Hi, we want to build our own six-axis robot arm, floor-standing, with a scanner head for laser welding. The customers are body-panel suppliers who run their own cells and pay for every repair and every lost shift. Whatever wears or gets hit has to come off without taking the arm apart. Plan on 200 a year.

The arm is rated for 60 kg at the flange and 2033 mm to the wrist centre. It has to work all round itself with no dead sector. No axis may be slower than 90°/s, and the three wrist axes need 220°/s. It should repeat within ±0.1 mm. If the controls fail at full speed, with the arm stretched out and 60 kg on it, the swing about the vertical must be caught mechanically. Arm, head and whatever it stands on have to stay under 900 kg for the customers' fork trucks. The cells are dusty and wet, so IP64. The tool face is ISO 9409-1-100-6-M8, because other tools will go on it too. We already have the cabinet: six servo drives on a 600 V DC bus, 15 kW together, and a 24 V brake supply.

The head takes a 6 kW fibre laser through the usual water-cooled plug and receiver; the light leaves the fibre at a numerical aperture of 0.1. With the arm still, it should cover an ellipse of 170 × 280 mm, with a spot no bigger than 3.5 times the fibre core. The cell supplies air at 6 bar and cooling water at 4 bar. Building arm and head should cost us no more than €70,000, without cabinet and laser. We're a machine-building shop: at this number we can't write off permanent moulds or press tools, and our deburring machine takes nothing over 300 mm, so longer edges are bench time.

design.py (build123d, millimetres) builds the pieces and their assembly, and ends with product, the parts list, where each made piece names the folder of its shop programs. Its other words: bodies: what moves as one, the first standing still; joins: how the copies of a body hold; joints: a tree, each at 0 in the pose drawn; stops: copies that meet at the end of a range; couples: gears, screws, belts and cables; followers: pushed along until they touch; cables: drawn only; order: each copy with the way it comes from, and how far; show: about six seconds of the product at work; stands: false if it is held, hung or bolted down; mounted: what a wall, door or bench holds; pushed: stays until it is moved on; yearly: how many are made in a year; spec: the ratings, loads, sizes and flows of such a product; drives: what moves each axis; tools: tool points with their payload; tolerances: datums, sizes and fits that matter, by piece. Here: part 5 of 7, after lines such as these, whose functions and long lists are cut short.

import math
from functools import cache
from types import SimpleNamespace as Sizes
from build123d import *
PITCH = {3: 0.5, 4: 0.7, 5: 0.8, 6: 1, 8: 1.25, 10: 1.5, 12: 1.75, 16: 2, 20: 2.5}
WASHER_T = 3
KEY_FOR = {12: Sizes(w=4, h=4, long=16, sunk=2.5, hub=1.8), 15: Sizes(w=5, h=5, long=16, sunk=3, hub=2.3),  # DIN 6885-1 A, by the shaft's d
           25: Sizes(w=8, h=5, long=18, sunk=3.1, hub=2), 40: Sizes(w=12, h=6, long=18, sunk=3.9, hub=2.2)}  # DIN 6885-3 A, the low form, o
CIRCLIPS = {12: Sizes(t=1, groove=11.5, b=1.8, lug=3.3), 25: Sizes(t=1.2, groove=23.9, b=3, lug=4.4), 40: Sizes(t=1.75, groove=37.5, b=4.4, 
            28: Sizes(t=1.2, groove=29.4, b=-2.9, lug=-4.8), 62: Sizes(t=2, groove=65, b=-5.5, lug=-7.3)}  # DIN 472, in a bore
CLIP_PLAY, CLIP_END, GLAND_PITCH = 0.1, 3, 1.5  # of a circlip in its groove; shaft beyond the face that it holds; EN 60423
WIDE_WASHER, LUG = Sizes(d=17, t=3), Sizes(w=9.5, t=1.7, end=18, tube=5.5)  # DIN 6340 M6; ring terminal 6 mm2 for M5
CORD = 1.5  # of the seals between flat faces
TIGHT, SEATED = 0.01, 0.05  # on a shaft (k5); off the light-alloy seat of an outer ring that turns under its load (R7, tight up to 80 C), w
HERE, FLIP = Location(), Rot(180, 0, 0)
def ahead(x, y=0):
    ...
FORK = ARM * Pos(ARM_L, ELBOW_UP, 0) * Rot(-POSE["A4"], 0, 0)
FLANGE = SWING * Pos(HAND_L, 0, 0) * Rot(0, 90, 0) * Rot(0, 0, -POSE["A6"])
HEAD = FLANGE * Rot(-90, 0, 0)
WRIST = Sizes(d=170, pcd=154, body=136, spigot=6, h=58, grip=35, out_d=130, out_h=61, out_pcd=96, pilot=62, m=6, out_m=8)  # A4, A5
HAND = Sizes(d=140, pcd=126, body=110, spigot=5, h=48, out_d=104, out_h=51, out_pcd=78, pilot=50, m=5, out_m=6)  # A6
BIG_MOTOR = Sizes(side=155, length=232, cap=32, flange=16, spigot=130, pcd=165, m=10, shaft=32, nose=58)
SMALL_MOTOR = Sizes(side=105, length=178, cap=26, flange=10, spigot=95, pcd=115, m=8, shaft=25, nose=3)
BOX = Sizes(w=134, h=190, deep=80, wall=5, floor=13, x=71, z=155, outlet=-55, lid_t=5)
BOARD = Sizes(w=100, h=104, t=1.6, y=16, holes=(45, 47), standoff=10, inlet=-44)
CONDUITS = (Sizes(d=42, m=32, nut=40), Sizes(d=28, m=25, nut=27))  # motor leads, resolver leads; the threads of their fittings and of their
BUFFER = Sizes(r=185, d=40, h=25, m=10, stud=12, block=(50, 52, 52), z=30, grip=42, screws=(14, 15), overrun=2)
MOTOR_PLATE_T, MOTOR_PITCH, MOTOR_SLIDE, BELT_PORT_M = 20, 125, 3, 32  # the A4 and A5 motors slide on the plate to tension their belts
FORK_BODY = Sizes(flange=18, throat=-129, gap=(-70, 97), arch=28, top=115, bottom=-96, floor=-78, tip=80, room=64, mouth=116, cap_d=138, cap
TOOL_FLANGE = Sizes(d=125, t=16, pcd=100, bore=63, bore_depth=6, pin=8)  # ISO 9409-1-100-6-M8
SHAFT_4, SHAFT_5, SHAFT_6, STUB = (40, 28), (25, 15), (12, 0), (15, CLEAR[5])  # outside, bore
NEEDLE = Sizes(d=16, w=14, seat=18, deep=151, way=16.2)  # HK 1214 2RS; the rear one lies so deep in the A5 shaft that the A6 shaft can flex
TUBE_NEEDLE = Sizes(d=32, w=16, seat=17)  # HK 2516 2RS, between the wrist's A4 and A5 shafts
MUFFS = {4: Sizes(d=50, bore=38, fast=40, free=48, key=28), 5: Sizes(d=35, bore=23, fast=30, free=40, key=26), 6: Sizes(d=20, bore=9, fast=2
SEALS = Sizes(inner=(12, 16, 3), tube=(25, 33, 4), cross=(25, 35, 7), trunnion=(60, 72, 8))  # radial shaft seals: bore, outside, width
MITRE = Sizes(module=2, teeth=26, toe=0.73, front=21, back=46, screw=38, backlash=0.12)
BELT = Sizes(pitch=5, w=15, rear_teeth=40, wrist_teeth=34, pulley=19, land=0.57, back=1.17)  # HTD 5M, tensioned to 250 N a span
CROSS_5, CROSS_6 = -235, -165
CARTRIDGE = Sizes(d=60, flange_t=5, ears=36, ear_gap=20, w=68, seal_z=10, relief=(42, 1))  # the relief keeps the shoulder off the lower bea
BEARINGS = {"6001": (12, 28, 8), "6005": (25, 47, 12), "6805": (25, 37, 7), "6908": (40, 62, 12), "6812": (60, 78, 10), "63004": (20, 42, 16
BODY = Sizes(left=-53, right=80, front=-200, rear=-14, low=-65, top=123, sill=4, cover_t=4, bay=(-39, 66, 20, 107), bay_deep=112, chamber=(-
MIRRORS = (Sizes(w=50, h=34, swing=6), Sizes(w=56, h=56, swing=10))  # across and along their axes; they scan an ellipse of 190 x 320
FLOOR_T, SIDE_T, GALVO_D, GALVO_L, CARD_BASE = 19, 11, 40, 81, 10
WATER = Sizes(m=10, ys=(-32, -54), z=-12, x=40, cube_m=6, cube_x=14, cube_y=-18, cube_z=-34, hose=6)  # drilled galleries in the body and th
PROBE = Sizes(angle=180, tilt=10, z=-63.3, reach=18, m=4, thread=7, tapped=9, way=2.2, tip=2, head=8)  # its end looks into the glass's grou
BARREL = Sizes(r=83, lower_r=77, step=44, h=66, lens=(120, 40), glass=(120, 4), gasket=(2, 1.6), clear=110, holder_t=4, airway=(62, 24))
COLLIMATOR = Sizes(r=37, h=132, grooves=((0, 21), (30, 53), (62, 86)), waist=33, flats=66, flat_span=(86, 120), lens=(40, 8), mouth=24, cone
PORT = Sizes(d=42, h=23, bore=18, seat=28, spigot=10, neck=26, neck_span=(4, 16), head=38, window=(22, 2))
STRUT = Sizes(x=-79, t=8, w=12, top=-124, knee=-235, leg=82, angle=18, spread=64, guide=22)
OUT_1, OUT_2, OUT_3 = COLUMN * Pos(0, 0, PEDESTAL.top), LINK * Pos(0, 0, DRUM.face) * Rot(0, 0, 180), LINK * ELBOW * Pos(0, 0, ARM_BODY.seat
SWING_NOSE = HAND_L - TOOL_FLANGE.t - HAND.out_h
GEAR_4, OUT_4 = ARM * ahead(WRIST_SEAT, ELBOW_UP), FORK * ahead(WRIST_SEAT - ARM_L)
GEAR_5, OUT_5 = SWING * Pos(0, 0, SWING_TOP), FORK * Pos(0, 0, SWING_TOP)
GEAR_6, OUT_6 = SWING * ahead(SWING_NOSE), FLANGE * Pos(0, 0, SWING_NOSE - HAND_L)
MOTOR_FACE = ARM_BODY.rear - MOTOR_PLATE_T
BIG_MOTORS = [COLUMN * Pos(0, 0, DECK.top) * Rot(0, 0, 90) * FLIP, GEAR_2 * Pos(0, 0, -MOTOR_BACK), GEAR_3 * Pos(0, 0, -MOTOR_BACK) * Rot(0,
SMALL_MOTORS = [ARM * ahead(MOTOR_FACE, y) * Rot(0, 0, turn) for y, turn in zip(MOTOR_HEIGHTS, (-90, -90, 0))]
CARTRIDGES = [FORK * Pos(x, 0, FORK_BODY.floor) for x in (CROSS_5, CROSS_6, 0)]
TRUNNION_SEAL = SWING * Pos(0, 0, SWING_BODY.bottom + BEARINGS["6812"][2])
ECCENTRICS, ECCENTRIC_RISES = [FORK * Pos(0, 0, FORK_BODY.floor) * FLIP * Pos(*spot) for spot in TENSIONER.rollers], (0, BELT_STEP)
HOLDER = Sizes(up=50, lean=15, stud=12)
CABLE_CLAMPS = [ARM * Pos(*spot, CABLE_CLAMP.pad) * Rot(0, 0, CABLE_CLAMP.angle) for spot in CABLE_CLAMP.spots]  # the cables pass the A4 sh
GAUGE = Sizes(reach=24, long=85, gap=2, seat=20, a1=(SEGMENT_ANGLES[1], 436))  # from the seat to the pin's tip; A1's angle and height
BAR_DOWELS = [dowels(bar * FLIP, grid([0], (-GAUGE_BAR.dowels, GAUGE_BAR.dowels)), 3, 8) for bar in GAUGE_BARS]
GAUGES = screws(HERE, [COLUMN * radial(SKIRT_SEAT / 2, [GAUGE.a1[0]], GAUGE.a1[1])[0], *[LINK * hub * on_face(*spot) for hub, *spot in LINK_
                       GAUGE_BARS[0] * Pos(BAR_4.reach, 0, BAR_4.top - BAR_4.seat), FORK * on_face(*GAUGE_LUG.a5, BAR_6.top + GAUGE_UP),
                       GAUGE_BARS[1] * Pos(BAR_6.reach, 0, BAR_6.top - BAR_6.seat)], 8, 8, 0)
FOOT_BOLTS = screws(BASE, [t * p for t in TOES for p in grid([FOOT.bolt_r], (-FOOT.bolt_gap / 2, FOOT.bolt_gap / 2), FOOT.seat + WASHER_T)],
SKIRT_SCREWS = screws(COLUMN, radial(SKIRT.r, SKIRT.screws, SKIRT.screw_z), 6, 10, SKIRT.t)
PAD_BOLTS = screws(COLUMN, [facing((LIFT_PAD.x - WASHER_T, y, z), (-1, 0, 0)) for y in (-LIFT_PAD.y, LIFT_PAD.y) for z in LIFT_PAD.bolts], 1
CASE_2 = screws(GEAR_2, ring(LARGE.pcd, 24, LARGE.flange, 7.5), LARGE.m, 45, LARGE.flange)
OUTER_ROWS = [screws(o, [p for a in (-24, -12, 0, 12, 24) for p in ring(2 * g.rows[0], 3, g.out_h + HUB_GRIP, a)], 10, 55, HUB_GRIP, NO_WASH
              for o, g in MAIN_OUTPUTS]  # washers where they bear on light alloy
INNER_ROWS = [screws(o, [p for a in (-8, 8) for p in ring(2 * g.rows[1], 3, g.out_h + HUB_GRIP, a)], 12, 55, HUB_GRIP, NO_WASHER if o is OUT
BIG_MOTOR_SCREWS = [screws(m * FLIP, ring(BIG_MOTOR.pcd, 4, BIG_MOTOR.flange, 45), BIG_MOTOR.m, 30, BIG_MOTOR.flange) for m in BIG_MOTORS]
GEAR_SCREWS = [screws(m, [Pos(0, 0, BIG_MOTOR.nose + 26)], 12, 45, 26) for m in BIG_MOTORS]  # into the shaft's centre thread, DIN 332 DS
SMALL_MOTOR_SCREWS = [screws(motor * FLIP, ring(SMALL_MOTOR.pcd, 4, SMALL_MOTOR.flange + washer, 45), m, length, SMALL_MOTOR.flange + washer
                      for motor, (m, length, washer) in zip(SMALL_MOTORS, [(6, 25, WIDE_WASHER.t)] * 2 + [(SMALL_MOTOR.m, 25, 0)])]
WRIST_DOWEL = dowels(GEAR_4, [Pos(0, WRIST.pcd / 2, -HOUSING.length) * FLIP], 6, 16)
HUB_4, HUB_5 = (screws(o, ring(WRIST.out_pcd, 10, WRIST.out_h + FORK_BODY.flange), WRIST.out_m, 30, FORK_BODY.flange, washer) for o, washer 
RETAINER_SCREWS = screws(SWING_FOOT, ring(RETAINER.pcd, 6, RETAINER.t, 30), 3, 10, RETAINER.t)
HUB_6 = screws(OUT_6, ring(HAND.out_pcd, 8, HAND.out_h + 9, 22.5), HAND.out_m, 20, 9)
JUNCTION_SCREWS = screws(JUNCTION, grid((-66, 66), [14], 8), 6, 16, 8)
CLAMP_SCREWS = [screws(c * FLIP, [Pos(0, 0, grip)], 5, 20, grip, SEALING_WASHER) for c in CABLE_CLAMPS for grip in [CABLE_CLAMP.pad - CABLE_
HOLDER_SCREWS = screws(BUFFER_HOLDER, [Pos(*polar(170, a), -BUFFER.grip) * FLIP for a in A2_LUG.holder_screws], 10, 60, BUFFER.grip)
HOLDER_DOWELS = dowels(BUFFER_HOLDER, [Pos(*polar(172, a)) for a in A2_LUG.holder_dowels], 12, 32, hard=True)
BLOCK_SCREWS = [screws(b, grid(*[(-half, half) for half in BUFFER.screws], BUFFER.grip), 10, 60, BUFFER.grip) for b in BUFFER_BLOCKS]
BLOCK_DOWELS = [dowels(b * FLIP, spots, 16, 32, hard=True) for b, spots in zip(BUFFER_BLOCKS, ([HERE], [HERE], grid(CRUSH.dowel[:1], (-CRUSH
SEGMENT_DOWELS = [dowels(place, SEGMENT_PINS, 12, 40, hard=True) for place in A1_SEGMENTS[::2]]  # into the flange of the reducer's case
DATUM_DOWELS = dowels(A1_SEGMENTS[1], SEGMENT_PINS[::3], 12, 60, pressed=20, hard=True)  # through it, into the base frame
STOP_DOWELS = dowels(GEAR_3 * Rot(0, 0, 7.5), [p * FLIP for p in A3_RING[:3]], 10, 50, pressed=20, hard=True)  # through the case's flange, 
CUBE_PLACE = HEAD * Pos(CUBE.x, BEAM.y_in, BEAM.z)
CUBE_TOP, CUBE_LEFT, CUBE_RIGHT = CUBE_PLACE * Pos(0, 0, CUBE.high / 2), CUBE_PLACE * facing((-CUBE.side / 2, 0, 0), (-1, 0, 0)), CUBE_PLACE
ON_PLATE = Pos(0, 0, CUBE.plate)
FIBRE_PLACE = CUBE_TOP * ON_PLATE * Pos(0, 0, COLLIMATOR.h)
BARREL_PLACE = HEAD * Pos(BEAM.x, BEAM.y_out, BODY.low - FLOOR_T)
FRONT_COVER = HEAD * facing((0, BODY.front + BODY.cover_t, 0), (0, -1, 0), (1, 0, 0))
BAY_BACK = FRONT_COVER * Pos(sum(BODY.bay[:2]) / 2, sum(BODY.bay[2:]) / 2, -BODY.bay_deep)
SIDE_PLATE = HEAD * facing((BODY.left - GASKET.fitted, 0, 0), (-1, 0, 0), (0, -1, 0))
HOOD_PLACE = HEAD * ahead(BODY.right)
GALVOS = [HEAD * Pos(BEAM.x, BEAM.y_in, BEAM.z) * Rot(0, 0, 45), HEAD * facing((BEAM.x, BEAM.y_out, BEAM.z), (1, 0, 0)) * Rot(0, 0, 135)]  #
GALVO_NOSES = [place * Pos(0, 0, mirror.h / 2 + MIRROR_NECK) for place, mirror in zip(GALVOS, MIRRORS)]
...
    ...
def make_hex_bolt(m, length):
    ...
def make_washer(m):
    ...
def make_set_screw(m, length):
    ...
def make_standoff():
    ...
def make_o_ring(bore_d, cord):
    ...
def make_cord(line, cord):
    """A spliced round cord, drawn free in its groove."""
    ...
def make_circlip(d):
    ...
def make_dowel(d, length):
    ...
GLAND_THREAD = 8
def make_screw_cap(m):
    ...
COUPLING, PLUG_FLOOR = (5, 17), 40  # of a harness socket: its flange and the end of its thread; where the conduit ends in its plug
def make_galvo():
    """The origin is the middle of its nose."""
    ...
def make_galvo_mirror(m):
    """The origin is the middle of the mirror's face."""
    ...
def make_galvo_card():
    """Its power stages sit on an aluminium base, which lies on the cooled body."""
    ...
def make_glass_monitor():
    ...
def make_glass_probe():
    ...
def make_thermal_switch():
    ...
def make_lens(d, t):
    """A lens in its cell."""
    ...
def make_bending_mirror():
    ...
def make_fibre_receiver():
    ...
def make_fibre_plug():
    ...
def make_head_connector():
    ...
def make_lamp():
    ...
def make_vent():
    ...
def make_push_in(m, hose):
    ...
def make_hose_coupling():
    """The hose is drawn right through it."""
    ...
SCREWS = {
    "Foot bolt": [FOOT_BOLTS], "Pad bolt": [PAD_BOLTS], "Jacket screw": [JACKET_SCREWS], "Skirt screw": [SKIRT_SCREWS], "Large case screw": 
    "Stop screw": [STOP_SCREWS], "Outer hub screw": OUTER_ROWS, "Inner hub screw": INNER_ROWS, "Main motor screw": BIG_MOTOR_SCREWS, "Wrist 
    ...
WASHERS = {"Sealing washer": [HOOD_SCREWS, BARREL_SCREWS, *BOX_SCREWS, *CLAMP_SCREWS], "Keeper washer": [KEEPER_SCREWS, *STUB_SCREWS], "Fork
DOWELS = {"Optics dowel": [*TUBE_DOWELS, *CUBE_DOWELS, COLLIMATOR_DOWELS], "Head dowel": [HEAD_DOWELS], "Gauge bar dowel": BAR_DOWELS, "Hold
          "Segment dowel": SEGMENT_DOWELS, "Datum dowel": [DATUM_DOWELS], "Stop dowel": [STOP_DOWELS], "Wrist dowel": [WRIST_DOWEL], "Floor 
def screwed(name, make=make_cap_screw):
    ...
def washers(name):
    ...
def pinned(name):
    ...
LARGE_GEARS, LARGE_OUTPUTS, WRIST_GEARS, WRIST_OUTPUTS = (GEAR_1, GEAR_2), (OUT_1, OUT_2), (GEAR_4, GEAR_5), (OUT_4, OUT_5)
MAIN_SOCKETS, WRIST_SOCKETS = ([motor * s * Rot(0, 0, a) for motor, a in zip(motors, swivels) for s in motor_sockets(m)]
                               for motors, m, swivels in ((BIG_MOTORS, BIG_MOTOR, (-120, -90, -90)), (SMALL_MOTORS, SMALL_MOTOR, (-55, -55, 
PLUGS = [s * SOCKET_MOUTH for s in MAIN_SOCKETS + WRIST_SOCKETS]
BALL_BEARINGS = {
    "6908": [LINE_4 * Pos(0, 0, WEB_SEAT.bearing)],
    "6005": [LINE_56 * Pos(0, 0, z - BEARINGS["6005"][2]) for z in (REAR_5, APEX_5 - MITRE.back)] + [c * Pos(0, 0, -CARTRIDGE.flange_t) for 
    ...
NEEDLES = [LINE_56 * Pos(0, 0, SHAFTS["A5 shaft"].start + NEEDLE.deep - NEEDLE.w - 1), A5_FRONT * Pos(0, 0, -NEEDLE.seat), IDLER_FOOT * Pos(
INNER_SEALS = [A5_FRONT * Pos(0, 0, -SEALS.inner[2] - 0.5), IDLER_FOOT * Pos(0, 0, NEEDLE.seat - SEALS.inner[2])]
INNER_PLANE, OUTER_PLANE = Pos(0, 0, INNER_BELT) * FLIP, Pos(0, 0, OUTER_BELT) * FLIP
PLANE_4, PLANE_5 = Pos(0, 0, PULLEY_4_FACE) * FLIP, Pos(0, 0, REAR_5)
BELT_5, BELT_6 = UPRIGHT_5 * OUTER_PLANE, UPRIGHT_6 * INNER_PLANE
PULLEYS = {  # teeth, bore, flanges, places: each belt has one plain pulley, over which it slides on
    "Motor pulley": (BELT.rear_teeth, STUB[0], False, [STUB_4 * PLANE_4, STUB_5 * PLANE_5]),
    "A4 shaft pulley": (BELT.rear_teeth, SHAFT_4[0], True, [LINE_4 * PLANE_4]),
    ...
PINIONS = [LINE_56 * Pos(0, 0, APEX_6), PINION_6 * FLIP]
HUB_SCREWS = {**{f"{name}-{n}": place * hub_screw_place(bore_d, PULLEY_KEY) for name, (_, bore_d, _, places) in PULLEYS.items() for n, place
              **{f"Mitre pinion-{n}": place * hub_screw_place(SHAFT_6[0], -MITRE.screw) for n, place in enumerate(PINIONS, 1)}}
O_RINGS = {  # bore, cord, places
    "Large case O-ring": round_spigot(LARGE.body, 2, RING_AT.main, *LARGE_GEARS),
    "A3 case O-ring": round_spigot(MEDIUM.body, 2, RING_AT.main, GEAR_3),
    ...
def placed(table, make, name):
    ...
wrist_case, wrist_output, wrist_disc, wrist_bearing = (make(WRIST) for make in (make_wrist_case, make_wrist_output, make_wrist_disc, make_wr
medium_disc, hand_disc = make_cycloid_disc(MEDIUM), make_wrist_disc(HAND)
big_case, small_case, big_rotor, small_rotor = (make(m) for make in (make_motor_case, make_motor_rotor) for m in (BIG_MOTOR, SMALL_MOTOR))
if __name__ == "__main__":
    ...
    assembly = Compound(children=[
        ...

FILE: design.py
        *[place * level * wrist_disc for place in WRIST_OUTPUTS for level in wrist_discs(WRIST)],  # Wrist reducer disc
        GEAR_4 * make_wrist_input(WRIST, SHAFT_4[0]),  # A4 reducer eccentric-1
        OUT_5 * make_wrist_input(WRIST, SHAFT_6[0]),  # A5 reducer eccentric-1
        GEAR_6 * make_wrist_case(HAND),  # A6 reducer case-1
        GEAR_6 * make_wrist_bearing(HAND),  # A6 reducer bearing-1
        OUT_6 * make_wrist_output(HAND),  # A6 reducer output-1
        *[OUT_6 * level * hand_disc for level in wrist_discs(HAND)],  # A6 reducer disc
        PINION_6 * Pos(0, 0, SWING_NOSE) * make_wrist_input(HAND, SHAFT_6[0]),  # A6 reducer eccentric-1
        *[place * big_case for place in BIG_MOTORS],  # Main motor case
        *[place * make_motor_stator(BIG_MOTOR) for place in BIG_MOTORS],  # Main motor stator
        *[place * big_rotor for place in BIG_MOTORS],  # Main motor rotor
        *[place * make_motor_brake(BIG_MOTOR) for place in BIG_MOTORS],  # Main motor brake
        *[place * make_motor_resolver(BIG_MOTOR) for place in BIG_MOTORS],  # Main motor resolver
        *[place * Pos(0, 0, z) * make_motor_bearing(BIG_MOTOR) for place in BIG_MOTORS for z in motor_insides(BIG_MOTOR).bearings],  # Main motor bearing
        *[place * make_motor_socket() for place in MAIN_SOCKETS],  # Main motor socket
        *[place * small_case for place in SMALL_MOTORS],  # Wrist motor case
        *[place * make_motor_stator(SMALL_MOTOR) for place in SMALL_MOTORS],  # Wrist motor stator
        *[place * Pos(0, 0, MOTOR_FACE) * small_rotor for place in (STUB_4, STUB_5)],  # Wrist motor rotor
        LINE_56 * Pos(0, 0, MOTOR_FACE) * make_motor_rotor(SMALL_MOTOR, SHAFT_6[0]),  # A6 motor rotor-1
        *[place * make_motor_brake(SMALL_MOTOR) for place in SMALL_MOTORS],  # Wrist motor brake
        *[place * make_motor_resolver(SMALL_MOTOR) for place in SMALL_MOTORS],  # Wrist motor resolver
        *[place * Pos(0, 0, z) * make_motor_bearing(SMALL_MOTOR) for place in SMALL_MOTORS for z in motor_insides(SMALL_MOTOR).bearings],  # Wrist motor bearing
        *[place * make_motor_socket() for place in WRIST_SOCKETS],  # Wrist motor socket
        *[place * make_motor_plug() for place in PLUGS],  # Motor plug
        LINE_4 * make_shaft("A4 shaft"),  # A4 shaft-1
        LINE_56 * make_shaft("A5 shaft"),  # A5 shaft-1
        LINE_56 * make_shaft("A6 shaft"),  # A6 shaft-1
        LINE_4 * make_coupling(4),  # A4 coupling-1
        LINE_4 * make_shaft("A4 wrist shaft"),  # A4 wrist shaft-1
        LINE_56 * make_coupling(5),  # A5 coupling-1
        LINE_56 * make_shaft("A5 wrist shaft"),  # A5 wrist shaft-1
        LINE_56 * make_coupling(6),  # A6 coupling-1
        LINE_56 * make_shaft("A6 wrist shaft"),  # A6 wrist shaft-1
        STUB_4 * make_shaft("Motor stub"),  # Motor stub-1
        STUB_5 * make_shaft("Short motor stub"),  # Short motor stub-1
        UPRIGHT_5 * make_shaft("Long cross shaft"),  # Long cross shaft-1
        *[place * make_shaft("Cross shaft") for place in (UPRIGHT_6, FORK)],  # Cross shaft
        FORK * make_shaft("A5 input shaft"),  # A5 input shaft-1
        PINION_6 * make_shaft("A6 input shaft"),  # A6 input shaft-1
        *[place * make_key(12) for _, place in KEYS[12]],  # Key for 12
        *[place * make_key(15) for _, place in KEYS[15]],  # Key for 15
        *[place * make_key(25) for _, place in KEYS[25]],  # Key for 25
        *[place * make_key(40) for _, place in KEYS[40]],  # Key for 40
        UPRIGHT_5 * INNER_PLANE * make_pulley_spacer("Pulley spacer"),  # Pulley spacer-1
        LINE_4 * Pos(0, 0, PULLEY_4_FACE) * make_pulley_spacer("A4 pulley spacer"),  # A4 pulley spacer-1
        *[place * make_needle_bearing(SHAFT_6[0], NEEDLE.d, NEEDLE.w) for place in NEEDLES],  # Needle bearing
        LINE_4 * Pos(0, 0, PLUG_IN[4] + 0.5) * make_needle_bearing(SHAFT_5[0] + TIGHT, TUBE_NEEDLE.d, TUBE_NEEDLE.w),  # Large needle bearing-1
        *[place * make_lip_seal(*SEALS.inner) for place in INNER_SEALS],  # Inner shaft seal
        LINE_4 * Pos(0, 0, SHAFTS["A4 wrist shaft"].end - SEALS.tube[2]) * make_lip_seal(*SEALS.tube),  # A5 shaft seal-1
        *[place * Pos(0, 0, CARTRIDGE.seal_z) * make_lip_seal(*SEALS.cross) for place in CARTRIDGES],  # Cross shaft seal
        TRUNNION_SEAL * make_lip_seal(*SEALS.trunnion),  # Trunnion seal-1
        UPRIGHT_6 * Pos(0, 0, SHAFTS["Cross shaft"].start + NEEDLE.seat - 4) * make_end_cover(),  # End cover-1
        *[place * make_mitre_gear(SHAFT_5[0]) for place in (LINE_56 * Pos(0, 0, APEX_5), UPRIGHT_5, UPRIGHT_6, FORK)],  # Mitre wheel
        *[place * make_mitre_gear(SHAFT_6[0]) for place in PINIONS],  # Mitre pinion
        *placed(PULLEYS, make_pulley, "Motor pulley"),  # Motor pulley
        *placed(PULLEYS, make_pulley, "A4 shaft pulley"),  # A4 shaft pulley
        *placed(PULLEYS, make_pulley, "A5 shaft pulley"),  # A5 shaft pulley
        *placed(PULLEYS, make_pulley, "Cross shaft pulley"),  # Cross shaft pulley
        *placed(PULLEYS, make_pulley, "A6 idler pulley"),  # A6 idler pulley
        *placed(PULLEYS, make_pulley, "A5 input pulley"),  # A5 input pulley
        *[place * make_set_screw(*HUB_SCREW) for place in HUB_SCREWS.values()],  # Hub set screw
        *[place * make_circlip(12) for _, place in CLIPS[12]],  # Shaft circlip 12
        *[place * make_circlip(25) for _, place in CLIPS[25]],  # Shaft circlip 25
        *[place * make_circlip(40) for _, place in CLIPS[40]],  # Shaft circlip 40
        FORK * ahead(FORK_BODY.throat - CIRCLIPS[28].t - CLIP_PLAY / 2) * make_circlip(28),  # Bore circlip-1
        LINE_4 * Pos(0, 0, WEB_GROOVE[0] + CLIP_PLAY / 2) * make_circlip(62),  # Web circlip-1
        *placed(O_RINGS, make_o_ring, "Large case O-ring"),  # Large case O-ring
        *placed(O_RINGS, make_o_ring, "A3 case O-ring"),  # A3 case O-ring
        *placed(O_RINGS, make_o_ring, "Hub O-ring"),  # Hub O-ring
        *placed(O_RINGS, make_o_ring, "Motor O-ring"),  # Motor O-ring
        *placed(O_RINGS, make_o_ring, "Wrist case O-ring"),  # Wrist case O-ring
        *placed(O_RINGS, make_o_ring, "Wrist output O-ring"),  # Wrist output O-ring
        *placed(O_RINGS, make_o_ring, "A6 case O-ring"),  # A6 case O-ring
        *placed(O_RINGS, make_o_ring, "Flange O-ring"),  # Flange O-ring
        *placed(O_RINGS, make_o_ring, "Throat cap O-ring"),  # Throat cap O-ring
        *placed(O_RINGS, make_o_ring, "Plug O-ring"),  # Plug O-ring
        *placed(O_RINGS, make_o_ring, "Cartridge O-ring"),  # Cartridge O-ring
        *placed(O_RINGS, make_o_ring, "Lens O-ring"),  # Lens O-ring
        *placed(O_RINGS, make_o_ring, "Collimator O-ring"),  # Collimator O-ring
        *placed(O_RINGS, make_o_ring, "Cube O-ring"),  # Cube O-ring
        *placed(O_RINGS, make_o_ring, "Top plate O-ring"),  # Top plate O-ring
        *placed(O_RINGS, make_o_ring, "Tube O-ring"),  # Tube O-ring
        *placed(O_RINGS, make_o_ring, "Barrel O-ring"),  # Barrel O-ring
        *placed(O_RINGS, make_o_ring, "Fork O-ring"),  # Fork O-ring
        *placed(O_RINGS, make_o_ring, "Receiver O-ring"),  # Receiver O-ring
        STUB_4 * PLANE_4 * make_belt(BELT.rear_teeth, 2 * MOTOR_PITCH),  # A4 motor belt-1
        STUB_5 * PLANE_5 * make_belt(BELT.rear_teeth, MOTOR_PITCH),  # A5 motor belt-1
        BELT_5 * make_belt(BELT.wrist_teeth, -CROSS_5, (BELT_5.inverse() * ECCENTRICS[1]).position),  # A5 wrist belt-1
        BELT_6 * make_belt(BELT.wrist_teeth, -CROSS_6, (BELT_6.inverse() * ECCENTRICS[0]).position),  # A6 wrist belt-1
        *[place * make_bearing("6908", True) for place in BALL_BEARINGS["6908"]],  # Bearing 6908 inner ring
        *[place * make_bearing("6908", False) for place in BALL_BEARINGS["6908"]],  # Bearing 6908 outer ring
        *[place * make_bearing("6005", True) for place in BALL_BEARINGS["6005"]],  # Bearing 6005 inner ring
        *[place * make_bearing("6005", False) for place in BALL_BEARINGS["6005"]],  # Bearing 6005 outer ring
        *[place * make_bearing("6001", True) for place in BALL_BEARINGS["6001"]],  # Bearing 6001 inner ring
        *[place * make_bearing("6001", False) for place in BALL_BEARINGS["6001"]],  # Bearing 6001 outer ring
        *[place * make_bearing("6805", True) for place in BALL_BEARINGS["6805"]],  # Bearing 6805 inner ring
        *[place * make_bearing("6805", False) for place in BALL_BEARINGS["6805"]],  # Bearing 6805 outer ring
        *[place * make_bearing("6812", True) for place in BALL_BEARINGS["6812"]],  # Bearing 6812 inner ring
        *[place * make_bearing("6812", False) for place in BALL_BEARINGS["6812"]],  # Bearing 6812 outer ring
        *[place * make_bearing("63004", True) for place in BALL_BEARINGS["63004"]],  # Bearing 63004 inner ring
        *[place * make_bearing("63004", False) for place in BALL_BEARINGS["63004"]],  # Bearing 63004 outer ring
        FLANGE * make_tool_adapter(),  # Tool adapter-1
        FLANGE * Pos(TOOL_FLANGE.pcd / 2, 0, -8) * make_dowel(TOOL_FLANGE.pin, 16),  # Flange dowel-1
        HEAD * make_scanner_body(),  # Scanner body-1
        HEAD * make_scanner_floor(),  # Scanner floor-1
        FRONT_COVER * make_front_cover(),  # Front cover-1
        SIDE_PLATE * make_socket_plate(),  # Socket plate-1
        FRONT_COVER * UNDER_COVER * make_front_cover_gasket(),  # Front cover gasket-1
        SIDE_PLATE * UNDER_COVER * make_socket_plate_gasket(),  # Socket plate gasket-1
        HEAD * LEAD_WAY * make_screw_cap(BODY.lead_way),  # Lead-through-1
        HOOD_PLACE * make_scanner_hood(),  # Scanner hood-1
        *[place * make_lamp() for place in LAMPS],  # Warning lamp
        *[place * make_head_connector() for place in HEAD_PLUGS],  # Head connector
        *[place * make_galvo() for place in GALVO_NOSES],  # Galvanometer
        GALVOS[0] * make_galvo_mirror(MIRRORS[0]),  # Galvanometer mirror-1
        GALVOS[1] * make_galvo_mirror(MIRRORS[1]),  # Large galvanometer mirror-1
        BAY_BACK * make_galvo_card(),  # Galvanometer driver-1
        HEAD * make_cord(FLOOR_CORD, CORD),  # Floor seal-1
        HEAD * make_cord(HOOD_CORD, CORD),  # Hood seal-1
        FLOOR_EDGE * make_glass_monitor(),  # Glass monitor-1
        GLASS_PROBE * make_glass_probe(),  # Light guide tip-1
        THERMAL_SWITCH * make_thermal_switch(),  # Thermal switch-1
        *[place * make_push_in(WATER.m, WATER.hose) for place in BODY_PORTS],  # Body water fitting
        *[place * make_push_in(WATER.cube_m, WATER.hose) for place in CUBE_PORTS],  # Cube water fitting
        *[place * make_hose_coupling() for place in HOSE_COUPLINGS],  # Hose coupling
        BODY_PLUG * Pos(0, 0, -0.5) * make_set_screw(WATER.m, 8),  # Body water plug-1
        CUBE_PLUG * Pos(0, 0, -0.5) * make_set_screw(WATER.cube_m, 5),  # Cube water plug-1
        BARREL_PLACE * make_lens_barrel(),  # Lens barrel-1
        BARREL_PLACE * Pos(0, 0, -BARREL.lens[1]) * make_lens(*BARREL.lens),  # Focusing lens-1
        BARREL_PLACE * Pos(0, 0, -BARREL.h) * sleeve(BARREL.glass[0], 0, 0, BARREL.glass[1]),  # Cover glass-1
        BARREL_PLACE * Pos(0, 0, BARREL.glass[1] - BARREL.h) * sleeve(BARREL.glass[0], BARREL.clear + 2, 0, BARREL.gasket[0]),  # Glass gasket-1
        BARREL_PLACE * Pos(0, 0, -BARREL.h) * make_glass_holder(),  # Glass holder-1
        CUBE_PLACE * make_mirror_cube(),  # Mirror cube-1
        MIRROR_PLACE * make_bending_mirror(),  # Bending mirror-1
        CUBE_TOP * make_cube_top_plate(),  # Cube top plate-1
        CUBE_LEFT * make_cube_port_plate(),  # Cube port plate-1
        CUBE_RIGHT * make_cube_flange_plate(),  # Cube flange plate-1
        CUBE_RIGHT * ON_PLATE * make_beam_tube(),  # Beam tube-1
        CUBE_LEFT * ON_PLATE * make_camera_port(),  # Camera port-1
        CUBE_LEFT * ON_PLATE * Pos(0, 0, -PORT.spigot) * sleeve(PORT.window[0], 0, 0, PORT.window[1]),  # Port window-1
        CUBE_TOP * ON_PLATE * make_collimator(),  # Collimator-1
        CUBE_TOP * ON_PLATE * make_lens(*COLLIMATOR.lens),  # Collimating lens-1
        FIBRE_PLACE * make_fibre_receiver(),  # Fibre receiver-1
        FIBRE_PLACE * make_fibre_plug(),  # Fibre plug-1
        *[place * make_strut_guide() for place in STRUTS],  # Strut guide
        *[place * make_strut() for place in STRUTS],  # Strut
        NOZZLE_PLACE * make_air_nozzle(),  # Air nozzle-1
        *[place * make_push_in(10, 10) for place in AIR_INLETS],  # Air fitting
        VENT * make_vent(),  # Vent-1
        *[GALLERY_PLUG * end * make_set_screw(10, 8) for end in (HERE, Pos(0, 0, -2 * STRUT.spread - 20) * FLIP)],  # Gallery plug
        *[place * Pos(0, 0, 8) * make_set_screw(6, 8) for place in GALVO_GRUBS],  # Galvanometer set screw
        *[place * Pos(0, 0, -WASHER_T) * make_washer(FOOT_BOLTS.m) for place in FOOT_BOLTS.places],  # Foot washer
        *[place * Pos(0, 0, -WASHER_T) * make_washer(PAD_BOLTS.m) for place in PAD_BOLTS.places],  # Pad washer
        *[place * sleeve(WIDE_WASHER.d, 6.4, -WIDE_WASHER.t, 0) for s in SMALL_MOTOR_SCREWS[:2] for place in s.places],  # Motor washer
        *[place * make_standoff() for posts in SCREWS["Standoff"] for place in posts.places],  # Standoff
        *screwed("Foot bolt", make_hex_bolt),  # Foot bolt
        *screwed("Pad bolt", make_hex_bolt),  # Pad bolt
        *screwed("Jacket screw"),  # Jacket screw
        *screwed("Skirt screw"),  # Skirt screw
        *screwed("Large case screw"),  # Large case screw
        *screwed("A3 case screw"),  # A3 case screw
        *screwed("Stop screw"),  # Stop screw
        *screwed("Outer hub screw"),  # Outer hub screw
        *screwed("Inner hub screw"),  # Inner hub screw
        *screwed("Main motor screw"),  # Main motor screw
        *screwed("Wrist motor screw"),  # Wrist motor screw
        *screwed("A4 case screw"),  # A4 case screw
        *screwed("A5 case screw"),  # A5 case screw
        *screwed("A6 case screw"),  # A6 case screw
        *screwed("Fork screw"),  # Fork screw
        *screwed("Flange screw"),  # Flange screw
        *screwed("Throat cap screw"),  # Throat cap screw
        *screwed("Cartridge screw"),  # Cartridge screw
        *screwed("Belt cover screw"),  # Belt cover screw
        *screwed("Bracket screw"),  # Bracket screw
        *screwed("Box screw"),  # Box screw
        *screwed("Inlet screw"),  # Inlet screw
        *screwed("Board screw"),  # Board screw
        *screwed("Junction screw"),  # Junction screw
        *screwed("Junction hood screw"),  # Junction hood screw
        *screwed("Buffer screw"),  # Buffer screw
        *screwed("Adapter screw"),  # Adapter screw
        *screwed("Body screw"),  # Body screw
        *screwed("Front cover screw"),  # Front cover screw
        *screwed("Plate screw"),  # Plate screw
        *screwed("Hood screw"),  # Hood screw
        *screwed("Floor screw"),  # Floor screw
        *screwed("Glass holder screw"),  # Glass holder screw
        *screwed("Cube top screw"),  # Cube top screw
        *screwed("Cube tie screw"),  # Cube tie screw
        *screwed("Beam tube screw"),  # Beam tube screw
        *screwed("Receiver screw"),  # Receiver screw
        *screwed("Guide screw"),  # Guide screw
        *screwed("Strut screw"),  # Strut screw
        *screwed("Nozzle screw"),  # Nozzle screw
        *screwed("Lid screw"),  # Lid screw
        *screwed("Input gear screw"),  # Input gear screw
        *screwed("Sliding motor screw"),  # Sliding motor screw
        *screwed("Tensioner screw"),  # Tensioner screw
        *screwed("Strap screw"),  # Strap screw
        *screwed("Earth screw"),  # Earth screw
        *screwed("Driver screw"),  # Driver screw
        *screwed("Edge screw"),  # Edge screw
        *screwed("Monitor screw"),  # Monitor screw
        *screwed("Cube front screw"),  # Cube front screw
        *screwed("Tall tensioner screw"),  # Tall tensioner screw
        *screwed("Keeper screw"),  # Keeper screw
        *screwed("Window screw"),  # Window screw
        *screwed("Segment screw"),  # Segment screw
        *screwed("Wedge buffer screw"),  # Wedge buffer screw
        *screwed("Gauge bar screw"),  # Gauge bar screw
        *screwed("Wrist housing screw"),  # Wrist housing screw
        *screwed("Stub screw"),  # Stub screw
        *screwed("Short stub screw"),  # Short stub screw
        *screwed("Cable clamp screw"),  # Cable clamp screw
        *screwed("Retainer screw", make_sunk_screw),  # Retainer screw
        *washers("Sealing washer"),  # Sealing washer
        *washers("Keeper washer"),  # Keeper washer
        *washers("Fork washer"),  # Fork washer
        *washers("Outer hub washer"),  # Outer hub washer
        *washers("Inner hub washer"),  # Inner hub washer
        *pinned("Optics dowel"),  # Optics dowel
        *pinned("Head dowel"),  # Head dowel
        *pinned("Gauge bar dowel"),  # Gauge bar dowel
        *pinned("Holder dowel"),  # Holder dowel
        *pinned("Block dowel"),  # Block dowel
        *pinned("Segment dowel"),  # Segment dowel
        *pinned("Datum dowel"),  # Datum dowel
        *pinned("Stop dowel"),  # Stop dowel
        *pinned("Wrist dowel"),  # Wrist dowel
        *pinned("Floor pin"),  # Floor pin
    ])

# ---- The product: pieces
ORANGE, BLACK, BLUE, WHITE, DARK, SILVER = "#e8821e paint", "#15151b paint", "#17406e paint", "#eceef4 paint", "#45464c paint", "aluminium"

IRON, CAST_ALLOY, ALLOY, TEMPERED, MILD = "ductile iron", "aluminium A356", "aluminium 6061-T6", "alloy steel 42CrMo4", "mild steel S235"
RATIO = {"A1": 141, "A2": 176, "A3": 141, "A4": 89, "A5": 89, "A6": 69}


def made(material, finish, *names):
    return {name: {"folder": name.lower().replace(" ", "_"), "material": material, "finish": finish} for name in names}


def bought(what, material, finish, grams, **more):
    return {"bought": what, "material": material, "finish": finish, "grams": grams, **more}


def thread(m, start, end, male=True, pitch=None, at=HERE):
    return {"male": male, "d": m, "pitch": pitch or PITCH[m], "from": (at * Pos(0, 0, start)).position, "to": (at * Pos(0, 0, end)).position}


def threads_for(frame, *fixings):
    return [thread(f.m, -f.grip, -f.grip - f.depth, False, at=place) for f in fixings for place in seats(f, frame)]


def main_reducer(name, what, grams, threads):
    parts = {"case": ("alloy steel", ORANGE), "carrier": ("alloy steel", ORANGE), "bearing": ("bearing steel", "steel"), "disc": ("bearing steel", "blackened steel"), "crank": ("alloy steel", "steel"),
             "seal": ("rubber FKM", "black rubber")}
    pieces = {f"{name} reducer {part}": bought(what, *look, mass) for (part, look), mass in zip(parts.items(), grams)}
    pieces[f"{name} reducer carrier"]["threads"] = threads
    return pieces


def wrist_reducer(name, what, grams, threads):
    pieces = {f"{name} reducer {part}": bought(what, "alloy steel", finish, mass) for part, finish, mass in zip(("case", "bearing", "output", "disc"), (ORANGE, "steel", "blackened steel", "blackened steel"), grams)}
    pieces[f"{name} reducer output"]["threads"] = threads
    return pieces


MOTOR_PARTS = {"case": ("aluminium", "#3c3d45 paint"), "stator": ("electrical steel", "copper"), "rotor": ("steel", "steel"), "brake": ("steel", "blackened steel"), "resolver": ("steel", "brass"),
               "bearing": ("bearing steel", "steel"), "socket": ("zinc", "#26262c paint")}


def servo(name, what, grams, **rotor):
    pieces = {f"{name} motor {part}": bought(what, *look, mass) for (part, look), mass in zip(MOTOR_PARTS.items(), grams)}
    pieces[f"{name} motor socket"]["threads"] = [thread(23, 0, 10, pitch=1, at=SOCKET_MOUTH)]
    pieces[f"{name} motor rotor"].update(rotor)
    return pieces


def gland(what, m, grams):
    return bought(f"{what}, M{m} x {GLAND_PITCH}, with sealing washer", "PA6", "black plastic", grams, threads=[thread(m, 0, -GLAND_THREAD, pitch=GLAND_PITCH)])


def hub_thread(bore_d, z):
    return [thread(HUB_SCREW[0], 0, -HUB_SCREW[1] - 1, False, at=hub_screw_place(bore_d, z))]


def circlip(kind, d, grams):
    c = CIRCLIPS[d]
    return bought(f"{kind} {d} x {c.t}, groove {c.groove} x {c.t + CLIP_PLAY:g}", "spring steel", "blackened steel", grams, flexible=True)


def cord_seal(line, cord):
    length = round(line.wire().length)
    return bought(f"O-ring cord {cord:g}, spliced to a ring {length} long", "rubber FKM", "black rubber", round(length * cord**2 / 690, 1))


LARGE_UNIT = "two-stage cycloidal reducer with main bearings, size 410, 4000 N m, 141 or 176 to 1"
MEDIUM_UNIT = "two-stage cycloidal reducer with main bearings, size 270, 2650 N m, 141 to 1"
WRIST_UNIT = "compact cycloidal reducer with crossed roller bearing, size 170, 495 N m, 89 to 1"
HAND_UNIT = "compact cycloidal reducer with crossed roller bearing, size 140, 268 N m, 69 to 1"
WRIST_MOTOR = "AC servo motor with 24 V spring brake and resolver, flange 105, 600 V DC bus, 1.2 kW, 4 N m at standstill, 4000 rpm"
GALVO_UNIT = "galvanometer scanner motor with mirror and position sensor, 30 mm aperture, 24 V 60 W"
FIBRE_UNIT = "laser light cable plug with its receiver, water-cooled, 6 kW, with a safety loop that cuts the laser if the fibre breaks"
HARNESS_PLUGS = (("Power", CONDUITS[0], "24 poles and earth, 630 V 20 A", 80), ("Data", CONDUITS[1], "32 poles, 50 V", 40))
PAINTED_OVER = ("Large case screw", "A3 case screw", "Stop screw", "Outer hub screw", "Inner hub screw", "A4 case screw", "Wrist housing screw", "Fork screw", "Belt cover screw")
PIECES = {
    **made(IRON, ORANGE, "Base frame", "Column"),
    **made(CAST_ALLOY, ORANGE, "Link arm", "Forearm", "Wrist fork", "Swing body", "Belt cover", "Junction hood"),
    **made(CAST_ALLOY, BLACK, "Connector box"),
    **made(CAST_ALLOY, BLUE, "Scanner hood"),
    **made(MILD, "zinc steel", "Floor plate", "Bearing retainer"),
    **made(MILD, BLACK, "Box bracket", "Motor box lid", "Data box lid", "Jacket strap"),
    **made("steel DC01", BLACK, "Front jacket", "Rear jacket", "Side jacket", "Skirt"),
    **made("steel C45", ORANGE, "Stop segment", "Centring plug"),
    **made("steel C45", "steel", *SHAFTS, *SPACERS, *[f"A{n} coupling" for n in MUFFS], "Belt eccentric", "Tall belt eccentric"),
    **made("steel C45", "blackened steel", "Bearing cartridge", "A1 stop segment", "A1 buffer block"),
    **made("hardened shaft steel", "steel", "A6 shaft", "A6 wrist shaft", "A5 input shaft"),  # needles and seals run on these
    **made(TEMPERED, "blackened steel", "Tool flange", "Drag dog", "Drag ring"),
    **made(ALLOY, ORANGE, "Motor plate", "Wrist housing", "Throat cap", "Window cover", "Fork gauge bar", "Swing gauge bar"),
    **made("steel C45", BLACK, "Buffer holder", "Buffer block"),
    **made(ALLOY, DARK, "Tool adapter", "Scanner body", "Lens barrel", "Glass holder", "Beam tube", "Camera port", "Strut guide"),
    **made(ALLOY, SILVER, "Scanner floor", "Mirror cube", "Cube top plate", "Cube port plate", "Cube flange plate", "Collimator", "Air nozzle"),
    **made(ALLOY, WHITE, "Front cover"),
    **made(ALLOY, BLUE, "Socket plate"),
    **made("stainless steel 304", "stainless steel", "Strut"),
    **made("FR4", "green", "Resolver board"),
    **made("rubber EPDM", "black rubber", "Box gasket", "Front cover gasket", "Socket plate gasket"),
    **made("rubber NBR", "black rubber", "Belt cover gasket", "Window gasket"),
    **main_reducer("Large", LARGE_UNIT, (18500, 36000, 1500, 2600, 950, 90), threads_for(OUT_1, OUTER_ROWS[0], INNER_ROWS[0])),
    **main_reducer("A3", MEDIUM_UNIT, (13500, 25000, 1400, 2100, 950, 80), threads_for(OUT_3, OUTER_ROWS[2], INNER_ROWS[2])),
    "A1 input gear": bought(LARGE_UNIT, "alloy steel", "steel", 820),
    "A2 input gear": bought(LARGE_UNIT, "alloy steel", "steel", 510),
    "A3 input gear": bought(MEDIUM_UNIT, "alloy steel", "steel", 510),
    **wrist_reducer("Wrist", WRIST_UNIT, (4400, 440, 2350, 1050), threads_for(OUT_5, HUB_5)),
    **wrist_reducer("A6", HAND_UNIT, (2600, 340, 1200, 420), threads_for(OUT_6, HUB_6)),
    "A4 reducer eccentric": bought(WRIST_UNIT, "alloy steel", "steel", 400),
    "A5 reducer eccentric": bought(WRIST_UNIT, "alloy steel", "steel", 890),
    "A6 reducer eccentric": bought(HAND_UNIT, "alloy steel", "steel", 400),
    **servo("Main", "AC servo motor with 24 V spring brake and resolver, flange 155, 600 V DC bus, 3.8 kW, 22 N m at standstill, 3000 rpm", (4200, 7600, 5000, 2600, 350, 170, 110),
            threads=threads_for(BIG_MOTORS[0], GEAR_SCREWS[0])),
    **servo("Wrist", WRIST_MOTOR, (1400, 2300, 1600, 900, 200, 130, 110), threads=threads_for(ROTOR_5, STUB_SCREWS[1])),
    "A6 motor rotor": bought(WRIST_MOTOR, *MOTOR_PARTS["rotor"], 1615),
    "Motor plug": bought("M23 circular cable plug", "brass", "nickel", 95, threads=[thread(23, 0, 10, False, 1)]),
    "A4 shaft seal": bought("radial shaft seal 40 x 52 x 7", "rubber FKM", "black rubber", 11),
    **{f"{name} seal": bought("radial shaft seal {} x {} x {}".format(*size), "rubber FKM", "black rubber", grams)
       for name, size, grams in (("Inner shaft", SEALS.inner, 1), ("A5 shaft", SEALS.tube, 3), ("Cross shaft", SEALS.cross, 6), ("Trunnion", SEALS.trunnion, 16))},
    **{f"Key for {d}": bought(f"parallel key DIN 6885 A {k.w} x {k.h} x {k.long}", "steel", "steel", grams) for (d, k), grams in zip(KEY_FOR.items(), (2, 3, 5, 9))},
    "Needle bearing": bought("drawn cup needle bearing HK 1214 2RS, 12 x 16 x 14, greased and sealed", "bearing steel", "steel", 8),
    "Large needle bearing": bought("drawn cup needle bearing HK 2516 2RS, 25 x 32 x 16, greased and sealed", "bearing steel", "steel", 27),
    "Mitre wheel": bought("stock mitre gear, module 2, 26 teeth, case-hardened, bore 25 with keyway", "alloy steel", "steel", 165),
    "Mitre pinion": bought("stock mitre gear, module 2, 26 teeth, case-hardened, bore 12 with keyway", "alloy steel", "steel", 160, threads=hub_thread(SHAFT_6[0], -MITRE.screw)),
    **{name: bought(f"hubless {'flanged' if flanged else 'plain'} pulley for a round-tooth belt of 5 mm pitch, {teeth} teeth, bore {d} with keyway", "steel", "steel", grams, threads=hub_thread(d, PULLEY_KEY))
       for (name, (teeth, d, flanged, _)), grams in zip(PULLEYS.items(), (370, 235, 340, 220, 210, 265))},
    **{f"Shaft circlip {d}": circlip("shaft circlip DIN 471", d, grams) for d, grams in ((12, 0.5), (25, 1.9), (40, 6))},
    "Bore circlip": circlip("bore circlip DIN 472", 28, 1.8),
    "Web circlip": circlip("bore circlip DIN 472", 62, 11),
    **{name: {"bought": f"ORING {bore_d:g}x{cord:g}", "material": "rubber FKM"} for name, (bore_d, cord, _) in O_RINGS.items()},
    "End cover": bought("rubber-coated end cover for a bore of 16", "rubber NBR", "black rubber", 2),
    **{name: bought(f"timing belt round-tooth 5 mm, 15 wide, endless, {length} long", "rubber", "black rubber", length / 20, flexible=True) for name, length in (
        ("A4 motor belt", 700), ("A5 motor belt", 450), ("A5 wrist belt", 650), ("A6 wrist belt", 510))},
    **{f"Bearing {size} {side} ring": {"bought": f"BEARING {size}"} for size in ("6001", "6005", "6805") for side in ("inner", "outer")},
    **{f"Bearing {size} {side} ring": bought("deep groove ball bearing {} x {} x {}, sealed".format(*BEARINGS[size]) + ", clearance C4" * (size == "6812"), "bearing steel", "steel", grams)
       for size in ("6908", "6812", "63004") for side, grams in (("inner", 40), ("outer", 70))},
    "Stop buffer": bought("solid polyurethane stop buffer 40 x 25, 95 Shore A, with M10 stud", "rubber", "black rubber", 65, threads=[thread(BUFFER.m, 0, -BUFFER.stud)]),
    "Crush buffer": bought("one-shot deformation damper 45 x 90, steel tube with a padded cap and M10 stud, 75 kN over 50 mm, 3.75 kJ", "steel", "zinc steel", 370, threads=[thread(BUFFER.m, 0, -BUFFER.stud)]),
    "Wedge buffer": bought("polyurethane wedge buffer 56 x 18, 95 Shore A, bonded to a steel plate", "rubber", "black rubber", 38),
    "Motor cable connector": bought("heavy-duty connector 24 B, bulkhead housing with gasket and modular insert, 690 V 40 A", "aluminium", "grey paint", 340),
    "Data cable connector": bought("M23 flange socket with gasket, 17 poles", "brass", "nickel", 50),
    "Conduit elbow": bought("swivelling conduit elbow, nominal width 36, takes reducing inserts, M32 x 1.5, with sealing washer", "PA6", "black plastic", 110,
                            threads=[thread(CONDUITS[0].m, 0, BOX.floor, pitch=GLAND_PITCH)]),
    **{f"{name} socket": bought(f"circular bulkhead socket, {poles}, M{c.m} x 1.5, with sealing washer", "aluminium", BLACK, grams,
                                threads=[thread(c.m, 0, -GLAND_THREAD, pitch=GLAND_PITCH), thread(c.nut, *COUPLING, pitch=GLAND_PITCH)]) for name, c, poles, grams in HARNESS_PLUGS},
    **{f"{name} conduit plug": bought(f"circular plug, {poles}, with a back shell for conduit {c.d} across", "aluminium", BLACK, 1.5 * grams, threads=[thread(c.nut, *COUPLING, False, GLAND_PITCH)])
       for name, c, poles, grams in HARNESS_PLUGS},
    **{f"{name} conduit holder": bought(f"swivelling two-part holder with M8 stud, for conduit {c.d} across", "PA6", "black plastic", grams, threads=[thread(8, 0, -HOLDER.stud)])
       for name, c, grams in zip(("Power", "Data"), CONDUITS, (48, 42))},
    "Conduit clamp": bought("conduit holder with M8 stud, nominal width 36", "PA6", "black plastic", 40, threads=[thread(8, 0, -12)]),
    "Cable clamp": bought("twin cable clamp for 16 and 11 across, with an M5 brass insert", "PA6", "black plastic", 26, threads=threads_for(CABLE_CLAMPS[0], CLAMP_SCREWS[0])),
    "Wear ring": bought("protector ring that turns on the conduit, nominal width 36", "PA6", "black plastic", 45),
    "Oil plug": bought("magnetic oil plug M10 x 1 with bonded seal", "steel", "zinc steel", 7, threads=[thread(10, 0, -8, pitch=1)]),
    **{name: bought(f"mastering gauge cartridge M8 with sprung pin and cap, reach {reach}", "steel", ORANGE, grams, threads=[thread(8, 0, -GAUGES.length)])
       for name, reach, grams in (("Gauge cartridge", GAUGE.reach, 22), ("Long gauge cartridge", GAUGE.long, 36))},
    "Port cap": gland("screw cap", BELT_PORT_M, 12),
    "Lead-through": gland("gland with a sealing insert for five leads", BODY.lead_way, 9),
    "Earth terminal": bought("bare ring terminal 6 mm2, M5", "copper", "zinc steel", 2),
    "Harness junction": bought("moulded harness junction with two conduit ports and four lead outlets", "PA6", "black plastic", 900),
    "Lead splitter": bought("moulded harness splitter with grommet neck and eight lead outlets", "TPU", "black plastic", 300),
    "Flange dowel": {"bought": "ISO2338 8x16"},
    "Warning lamp": bought("LED pilot lamp 16 mm, amber, 24 V 0.5 W", "PC", "#f5a81c plastic", 10, threads=[thread(16, 0, -22, pitch=1)]),
    "Head connector": bought("M16 circular panel connector with cable plug", "brass", "nickel", 70, threads=[thread(16, 0, -SIDE_T - 6, pitch=1.5)]),
    "Galvanometer": bought(GALVO_UNIT, "steel", "blackened steel", 600),
    "Galvanometer mirror": bought(GALVO_UNIT, "steel", "chrome", 80),
    "Large galvanometer mirror": bought(GALVO_UNIT, "steel", "chrome", 95),
    "Galvanometer driver": bought("two-axis servo driver card on an aluminium base, matched to the galvanometers, 24 V", "aluminium", "green", 170),
    "Glass monitor": bought("scattered-light sensor for a cover glass, with a port for a light guide, 24 V 1 W", "aluminium", "#a8a397 paint", 45),
    "Light guide tip": bought("threaded tip M4 of a glass-fibre light guide, set with thread sealant", "stainless steel", "stainless steel", 3, threads=[thread(PROBE.m, 0, -PROBE.thread)]),
    "Thermal switch": bought("screw-in thermal switch M4, opens at 60 C, 24 V 1 A", "brass", "nickel", 5, threads=[thread(4, 0, -4.5)]),
    **{f"{name} water fitting": bought(f"push-in fitting M{m} with sealing ring, for {WATER.hose} mm water hose", "stainless steel", "stainless steel", grams, threads=[thread(m, 0, -0.8 * m)])
       for name, m, grams in (("Body", WATER.m, 35), ("Cube", WATER.cube_m, 20))},
    **{f"{name} water plug": bought(f"socket screw plug M{m} x {length} with thread sealant", "stainless steel", "stainless steel", grams, threads=[thread(m, 0, -length)])
       for name, m, length, grams in (("Body", WATER.m, 8, 4), ("Cube", WATER.cube_m, 5, 1))},
    "Hose coupling": bought(f"quick coupling for {WATER.hose} mm water hose", "stainless steel", "stainless steel", 20),
    "Floor seal": cord_seal(FLOOR_CORD, CORD),
    "Hood seal": cord_seal(HOOD_CORD, CORD),
    "Motor plate seal": cord_seal(PLATE_CORD, CORD),
    "Sealing washer": bought("bonded sealing washer M5, 9 x 1", "steel", "zinc steel", 0.3),
    "Keeper washer": bought("wide washer 5.3 x 20 x 1.5", "steel", "zinc steel", 3.4),
    **{f"{name} washer": bought(f"hardened washer ISO 7089 M{m}, 300 HV", "alloy steel", ORANGE, grams) for name, m, grams in (("Fork", 8, 1.8), ("Outer hub", 10, 3.6), ("Inner hub", 12, 6.3))},
    **{name: bought(f"hardened dowel pin ISO 8734 A, {s.d} m6 x {s.length}", "bearing steel", "steel", round(s.d**2 * s.length / 162)) if s.hard else {"bought": f"ISO2338 {s.d}x{s.length}"}
       for name, (s, *_) in DOWELS.items()},
    "Focusing lens": bought("f-theta lens in its cell, fused silica, 120 across, focal length 450", "glass", "clear", 800),
    "Cover glass": bought("cover glass, fused silica, 120 x 4", "glass", "clear", 100),
    "Glass gasket": bought("flat gasket 120 x 112 x 2", "silicone", "black rubber", 3),
    "Port window": bought("laser-blocking filter glass 22 x 2", "glass", "clear", 2),
    "Collimating lens": bought(f"collimating lens, fused silica, 40 across, focal length {COLLIMATOR.focus}", "glass", "clear", 18),
    "Bending mirror": bought("elliptical dichroic mirror, fused silica, 44 x 58 x 5", "glass", "chrome", 22),
    "Fibre receiver": bought(FIBRE_UNIT, "aluminium", "#77787e paint", 300),
    "Fibre plug": bought(FIBRE_UNIT, "aluminium", "#66676e paint", 400),
    "Air fitting": bought("push-in fitting M10 for 10 mm hose", "brass", "nickel", 25, threads=[thread(10, 0, -8)]),
    "Vent": bought("membrane breather M10 with desiccant", "brass", "nickel", 30, threads=[thread(10, 0, -10)]),
    "Gallery plug": {"bought": "ISO4026 M10x8"},
    "Blanking screw": {"bought": "ISO4026 M8x8"},
    "Hub set screw": {"bought": "ISO4026 M{}x{}".format(*HUB_SCREW)},
    "Motor washer": bought("heavy washer DIN 6340, 6.4 x 17 x 3, tempered", "alloy steel", "blackened steel", 5),
    "Galvanometer set screw": {"bought": "ISO4026 M6x8"},
    "Foot washer": {"bought": "ISO7089 M20"},
    "Pad washer": {"bought": "ISO7089 M16"},
    **{name: {"bought": f"{'ISO4017' if name.endswith('bolt') else 'ISO4762'} M{s.m}x{s.length}", "finish": ORANGE if name in PAINTED_OVER else "zinc steel"} for name, (s, *_) in SCREWS.items()},
    "Retainer screw": {"bought": f"ISO10642 M{RETAINER_SCREWS.m}x{RETAINER_SCREWS.length}", "finish": "zinc steel"},
    "Standoff": bought("hexagon standoff M3 x 10, male and female", "brass", "nickel", 2, threads=[thread(3, 0, -6), thread(3, BOARD.standoff, BOARD.standoff - 7, False)]),
}


# ---- Bodies and joins
def each(name, *numbers):
    return [f"{name}-{n}" for n in numbers]


def one(*names):
    return [f"{name}-1" for name in names]


def copies(*fixings, among=(WASHERS, SCREWS, DOWELS)):
    """The copies of these sets of screws, with their washers, or of dowels."""
    return [f"{name}-{n}" for f in fixings for table in among for name, sets in table.items() for n, s in enumerate((s for s in sets for _ in s.places), 1) if s is f]


def motor_fixed(name, n):
    return [f"{name} motor {part}-{n}" for part in ("case", "stator", "brake", "resolver")] + [f"{name} motor {part}-{k}" for part in ("bearing", "socket") for k in (2 * n - 1, 2 * n)]


def rotor(name, n):
    return "A6 motor rotor-1" if (name, n) == ("Wrist", 3) else f"{name} motor rotor-{n}"


def case_side(name, n):
    return [f"{name} reducer case-{n}", f"{name} reducer seal-{n}", *each(f"{name} reducer bearing", 2 * n - 1, 2 * n)]


def carrier_side(name, n):
    return [f"{name} reducer carrier-{n}", *each(f"{name} reducer disc", 2 * n - 1, 2 * n), *each(f"{name} reducer crank", 3 * n - 2, 3 * n - 1, 3 * n)]


def wrist_case_side(name, n):
    return [f"{name} reducer case-{n}", f"{name} reducer bearing-{n}"]


def wrist_output_side(name, n):
    return [f"{name} reducer output-{n}", *each(f"{name} reducer disc", 2 * n - 1, 2 * n)]


def inner(size, *numbers):
    return each(f"Bearing {size} inner ring", *numbers)


def outer(size, *numbers):
    return each(f"Bearing {size} outer ring", *numbers)


KEYS_OF = {copy: [f"Key for {d}-{n}" for d, places in KEYS.items() for n, (on, _) in enumerate(places, 1) if on == copy] for copy, _, _ in TRAIN}
CLIPS_OF = {copy: [f"Shaft circlip {d}-{n}" for d, clips in CLIPS.items() for n, (on, _) in enumerate(clips, 1) if on == copy] for copy, _, _ in TRAIN}
SET_SCREW_OF = {hub: f"Hub set screw-{n}" for n, hub in enumerate(HUB_SCREWS, 1)}
KEYED_ON = {  # transition fits, held along the shaft by circlips, centre screws or set screws; the couplings and the A6 motor slide
    "A4 shaft-1": ["A4 shaft pulley-1", "A4 coupling-1"],
    "A5 shaft-1": ["A5 shaft pulley-1", "A5 coupling-1"],
    "A6 shaft-1": ["A6 motor rotor-1", "A6 coupling-1"],
    "A4 wrist shaft-1": ["A4 coupling-1", "A4 reducer eccentric-1"],
    "A5 wrist shaft-1": ["A5 coupling-1", "Mitre wheel-1"],
    "A6 wrist shaft-1": ["A6 coupling-1", "Mitre pinion-1"],
    "Motor stub-1": ["Wrist motor rotor-1", "Motor pulley-1"],
    "Short motor stub-1": ["Wrist motor rotor-2", "Motor pulley-2"],
    "Long cross shaft-1": ["Cross shaft pulley-1", "Mitre wheel-2"],
    "Cross shaft-1": ["Cross shaft pulley-2", "Mitre wheel-3"],
    "Cross shaft-2": ["A6 idler pulley-1", "Mitre wheel-4"],
    "A5 input shaft-1": ["A5 input pulley-1", "A5 reducer eccentric-1"],
    "A6 input shaft-1": ["Mitre pinion-2", "A6 reducer eccentric-1"],
}
PINNED_SEGMENTS = dict(zip(each("A1 stop segment", 1, 3, 2), (*SEGMENT_DOWELS, DATUM_DOWELS)))
PRESSED = {
    "A4 shaft-1": [*inner(6908, 1), "A4 coupling-1"],
    "A5 shaft-1": [*inner(6005, 1), "Needle bearing-1", "A5 coupling-1"],
    "A6 shaft-1": ["A6 coupling-1"],
    "A4 wrist shaft-1": one("Large needle bearing", "A5 shaft seal"),
    "A5 wrist shaft-1": [*inner(6005, 2), *each("Needle bearing", 2, 4), "Inner shaft seal-1"],
    "Long cross shaft-1": [*inner(6805, 1), *inner(6005, 3)],
    "Cross shaft-1": [*inner(6805, 2), *inner(6005, 4), "End cover-1"],
    "Cross shaft-2": [*inner(6805, 3), *inner(6005, 5), "Needle bearing-3", "Inner shaft seal-2"],
    "A6 input shaft-1": inner(6001, 2),
    **{f"Bearing cartridge-{n}": [f"Cross shaft seal-{n}"] for n in (1, 2, 3)},
    "Belt eccentric-1": inner(63004, 1),
    "Tall belt eccentric-1": inner(63004, 2),
    "Wrist housing-1": ["A4 shaft seal-1", *copies(WRIST_DOWEL)],
    "Swing body-1": [*outer(6812, 1), "Trunnion seal-1"],
    "Tool flange-1": ["Flange dowel-1"],
    "Tool adapter-1": copies(HEAD_DOWELS),
    "Beam tube-1": copies(*TUBE_DOWELS),
    "Mirror cube-1": copies(*CUBE_DOWELS),
    "Cube top plate-1": copies(COLLIMATOR_DOWELS),
    "Fork gauge bar-1": copies(BAR_DOWELS[0]),
    "Swing gauge bar-1": copies(BAR_DOWELS[1]),
    "Buffer holder-1": copies(HOLDER_DOWELS),
    **{name: copies(pins) for name, pins in zip((*each("Buffer block", 1, 2), "A1 buffer block-1"), BLOCK_DOWELS)},
    **{name: copies(pins) for name, pins in PINNED_SEGMENTS.items()},
    "Stop segment-1": copies(STOP_DOWELS),
    "Scanner floor-1": copies(FLOOR_PIN),
    "Drag ring-1": ["Drag dog-1"],
}


def turning_with(copy):
    return [copy, *KEYS_OF[copy], *CLIPS_OF[copy], *KEYED_ON[copy], *PRESSED.get(copy, []), *[SET_SCREW_OF[hub] for hub in KEYED_ON[copy] if hub in HUB_SCREWS]]


HEAD_SCREWS = (HUB_6, ADAPTER_SCREWS, BODY_SCREWS, CARD_SCREWS, FRONT_SCREWS, SIDE_SCREWS, HOOD_SCREWS, FLOOR_SCREWS, BARREL_SCREWS, GLASS_SCREWS, CUBE_TOP_SCREWS, CUBE_TIE_SCREWS,
               COLLIMATOR_SCREWS, TUBE_SCREWS, FIBRE_SCREWS, *GUIDE_SCREWS, *STRUT_SCREWS, *NOZZLE_SCREWS, HOOD_FOOT_SCREWS, EDGE_SCREWS, MONITOR_SCREWS, CUBE_FRONT_SCREWS,
               END_SCREW, FLOOR_PIN, HEAD_DOWELS, *DOWELS["Optics dowel"])
BODIES = {
    "base": ["Base frame-1"],
    "column": [*one("Column", "Harness junction", "Conduit clamp"), *each("Skirt", 1, 2), *each("Oil plug", 2, 6), "Long gauge cartridge-1", "Earth terminal-2", "Earth screw-2",
               "A1 buffer block-1", *each("Crush buffer", 1, 2), *copies(BLOCK_SCREWS[2], BLOCK_DOWELS[2]),
               "Hub O-ring-1", "Large case O-ring-2", *each("Motor O-ring", 1, 2),
               *carrier_side("Large", 1), *case_side("Large", 2), *motor_fixed("Main", 1), *motor_fixed("Main", 2),
               *each("Motor plug", 1, 2, 3, 4), *each("Pad washer", 1, 2, 3, 4), *copies(SKIRT_SCREWS, PAD_BOLTS, CASE_2, OUTER_ROWS[0], INNER_ROWS[0], *BIG_MOTOR_SCREWS[:2], JUNCTION_SCREWS)],
    "link arm": [*one("Link arm", "Buffer holder"), *each("Buffer block", 1, 2), *each("Stop buffer", 1, 2, 3, 4), *carrier_side("Large", 2), *carrier_side("A3", 1),
                 *each("Hub O-ring", 2, 3), *each("Oil plug", 4, 5), *each("Gauge cartridge", 1, 2), "Earth terminal-3", "Earth screw-3", *each("Power conduit holder", 1, 2), *each("Data conduit holder", 1, 2),
                 *copies(*OUTER_ROWS[1:], *INNER_ROWS[1:], HOLDER_SCREWS, HOLDER_DOWELS, *BLOCK_SCREWS[:2], *BLOCK_DOWELS[:2])],
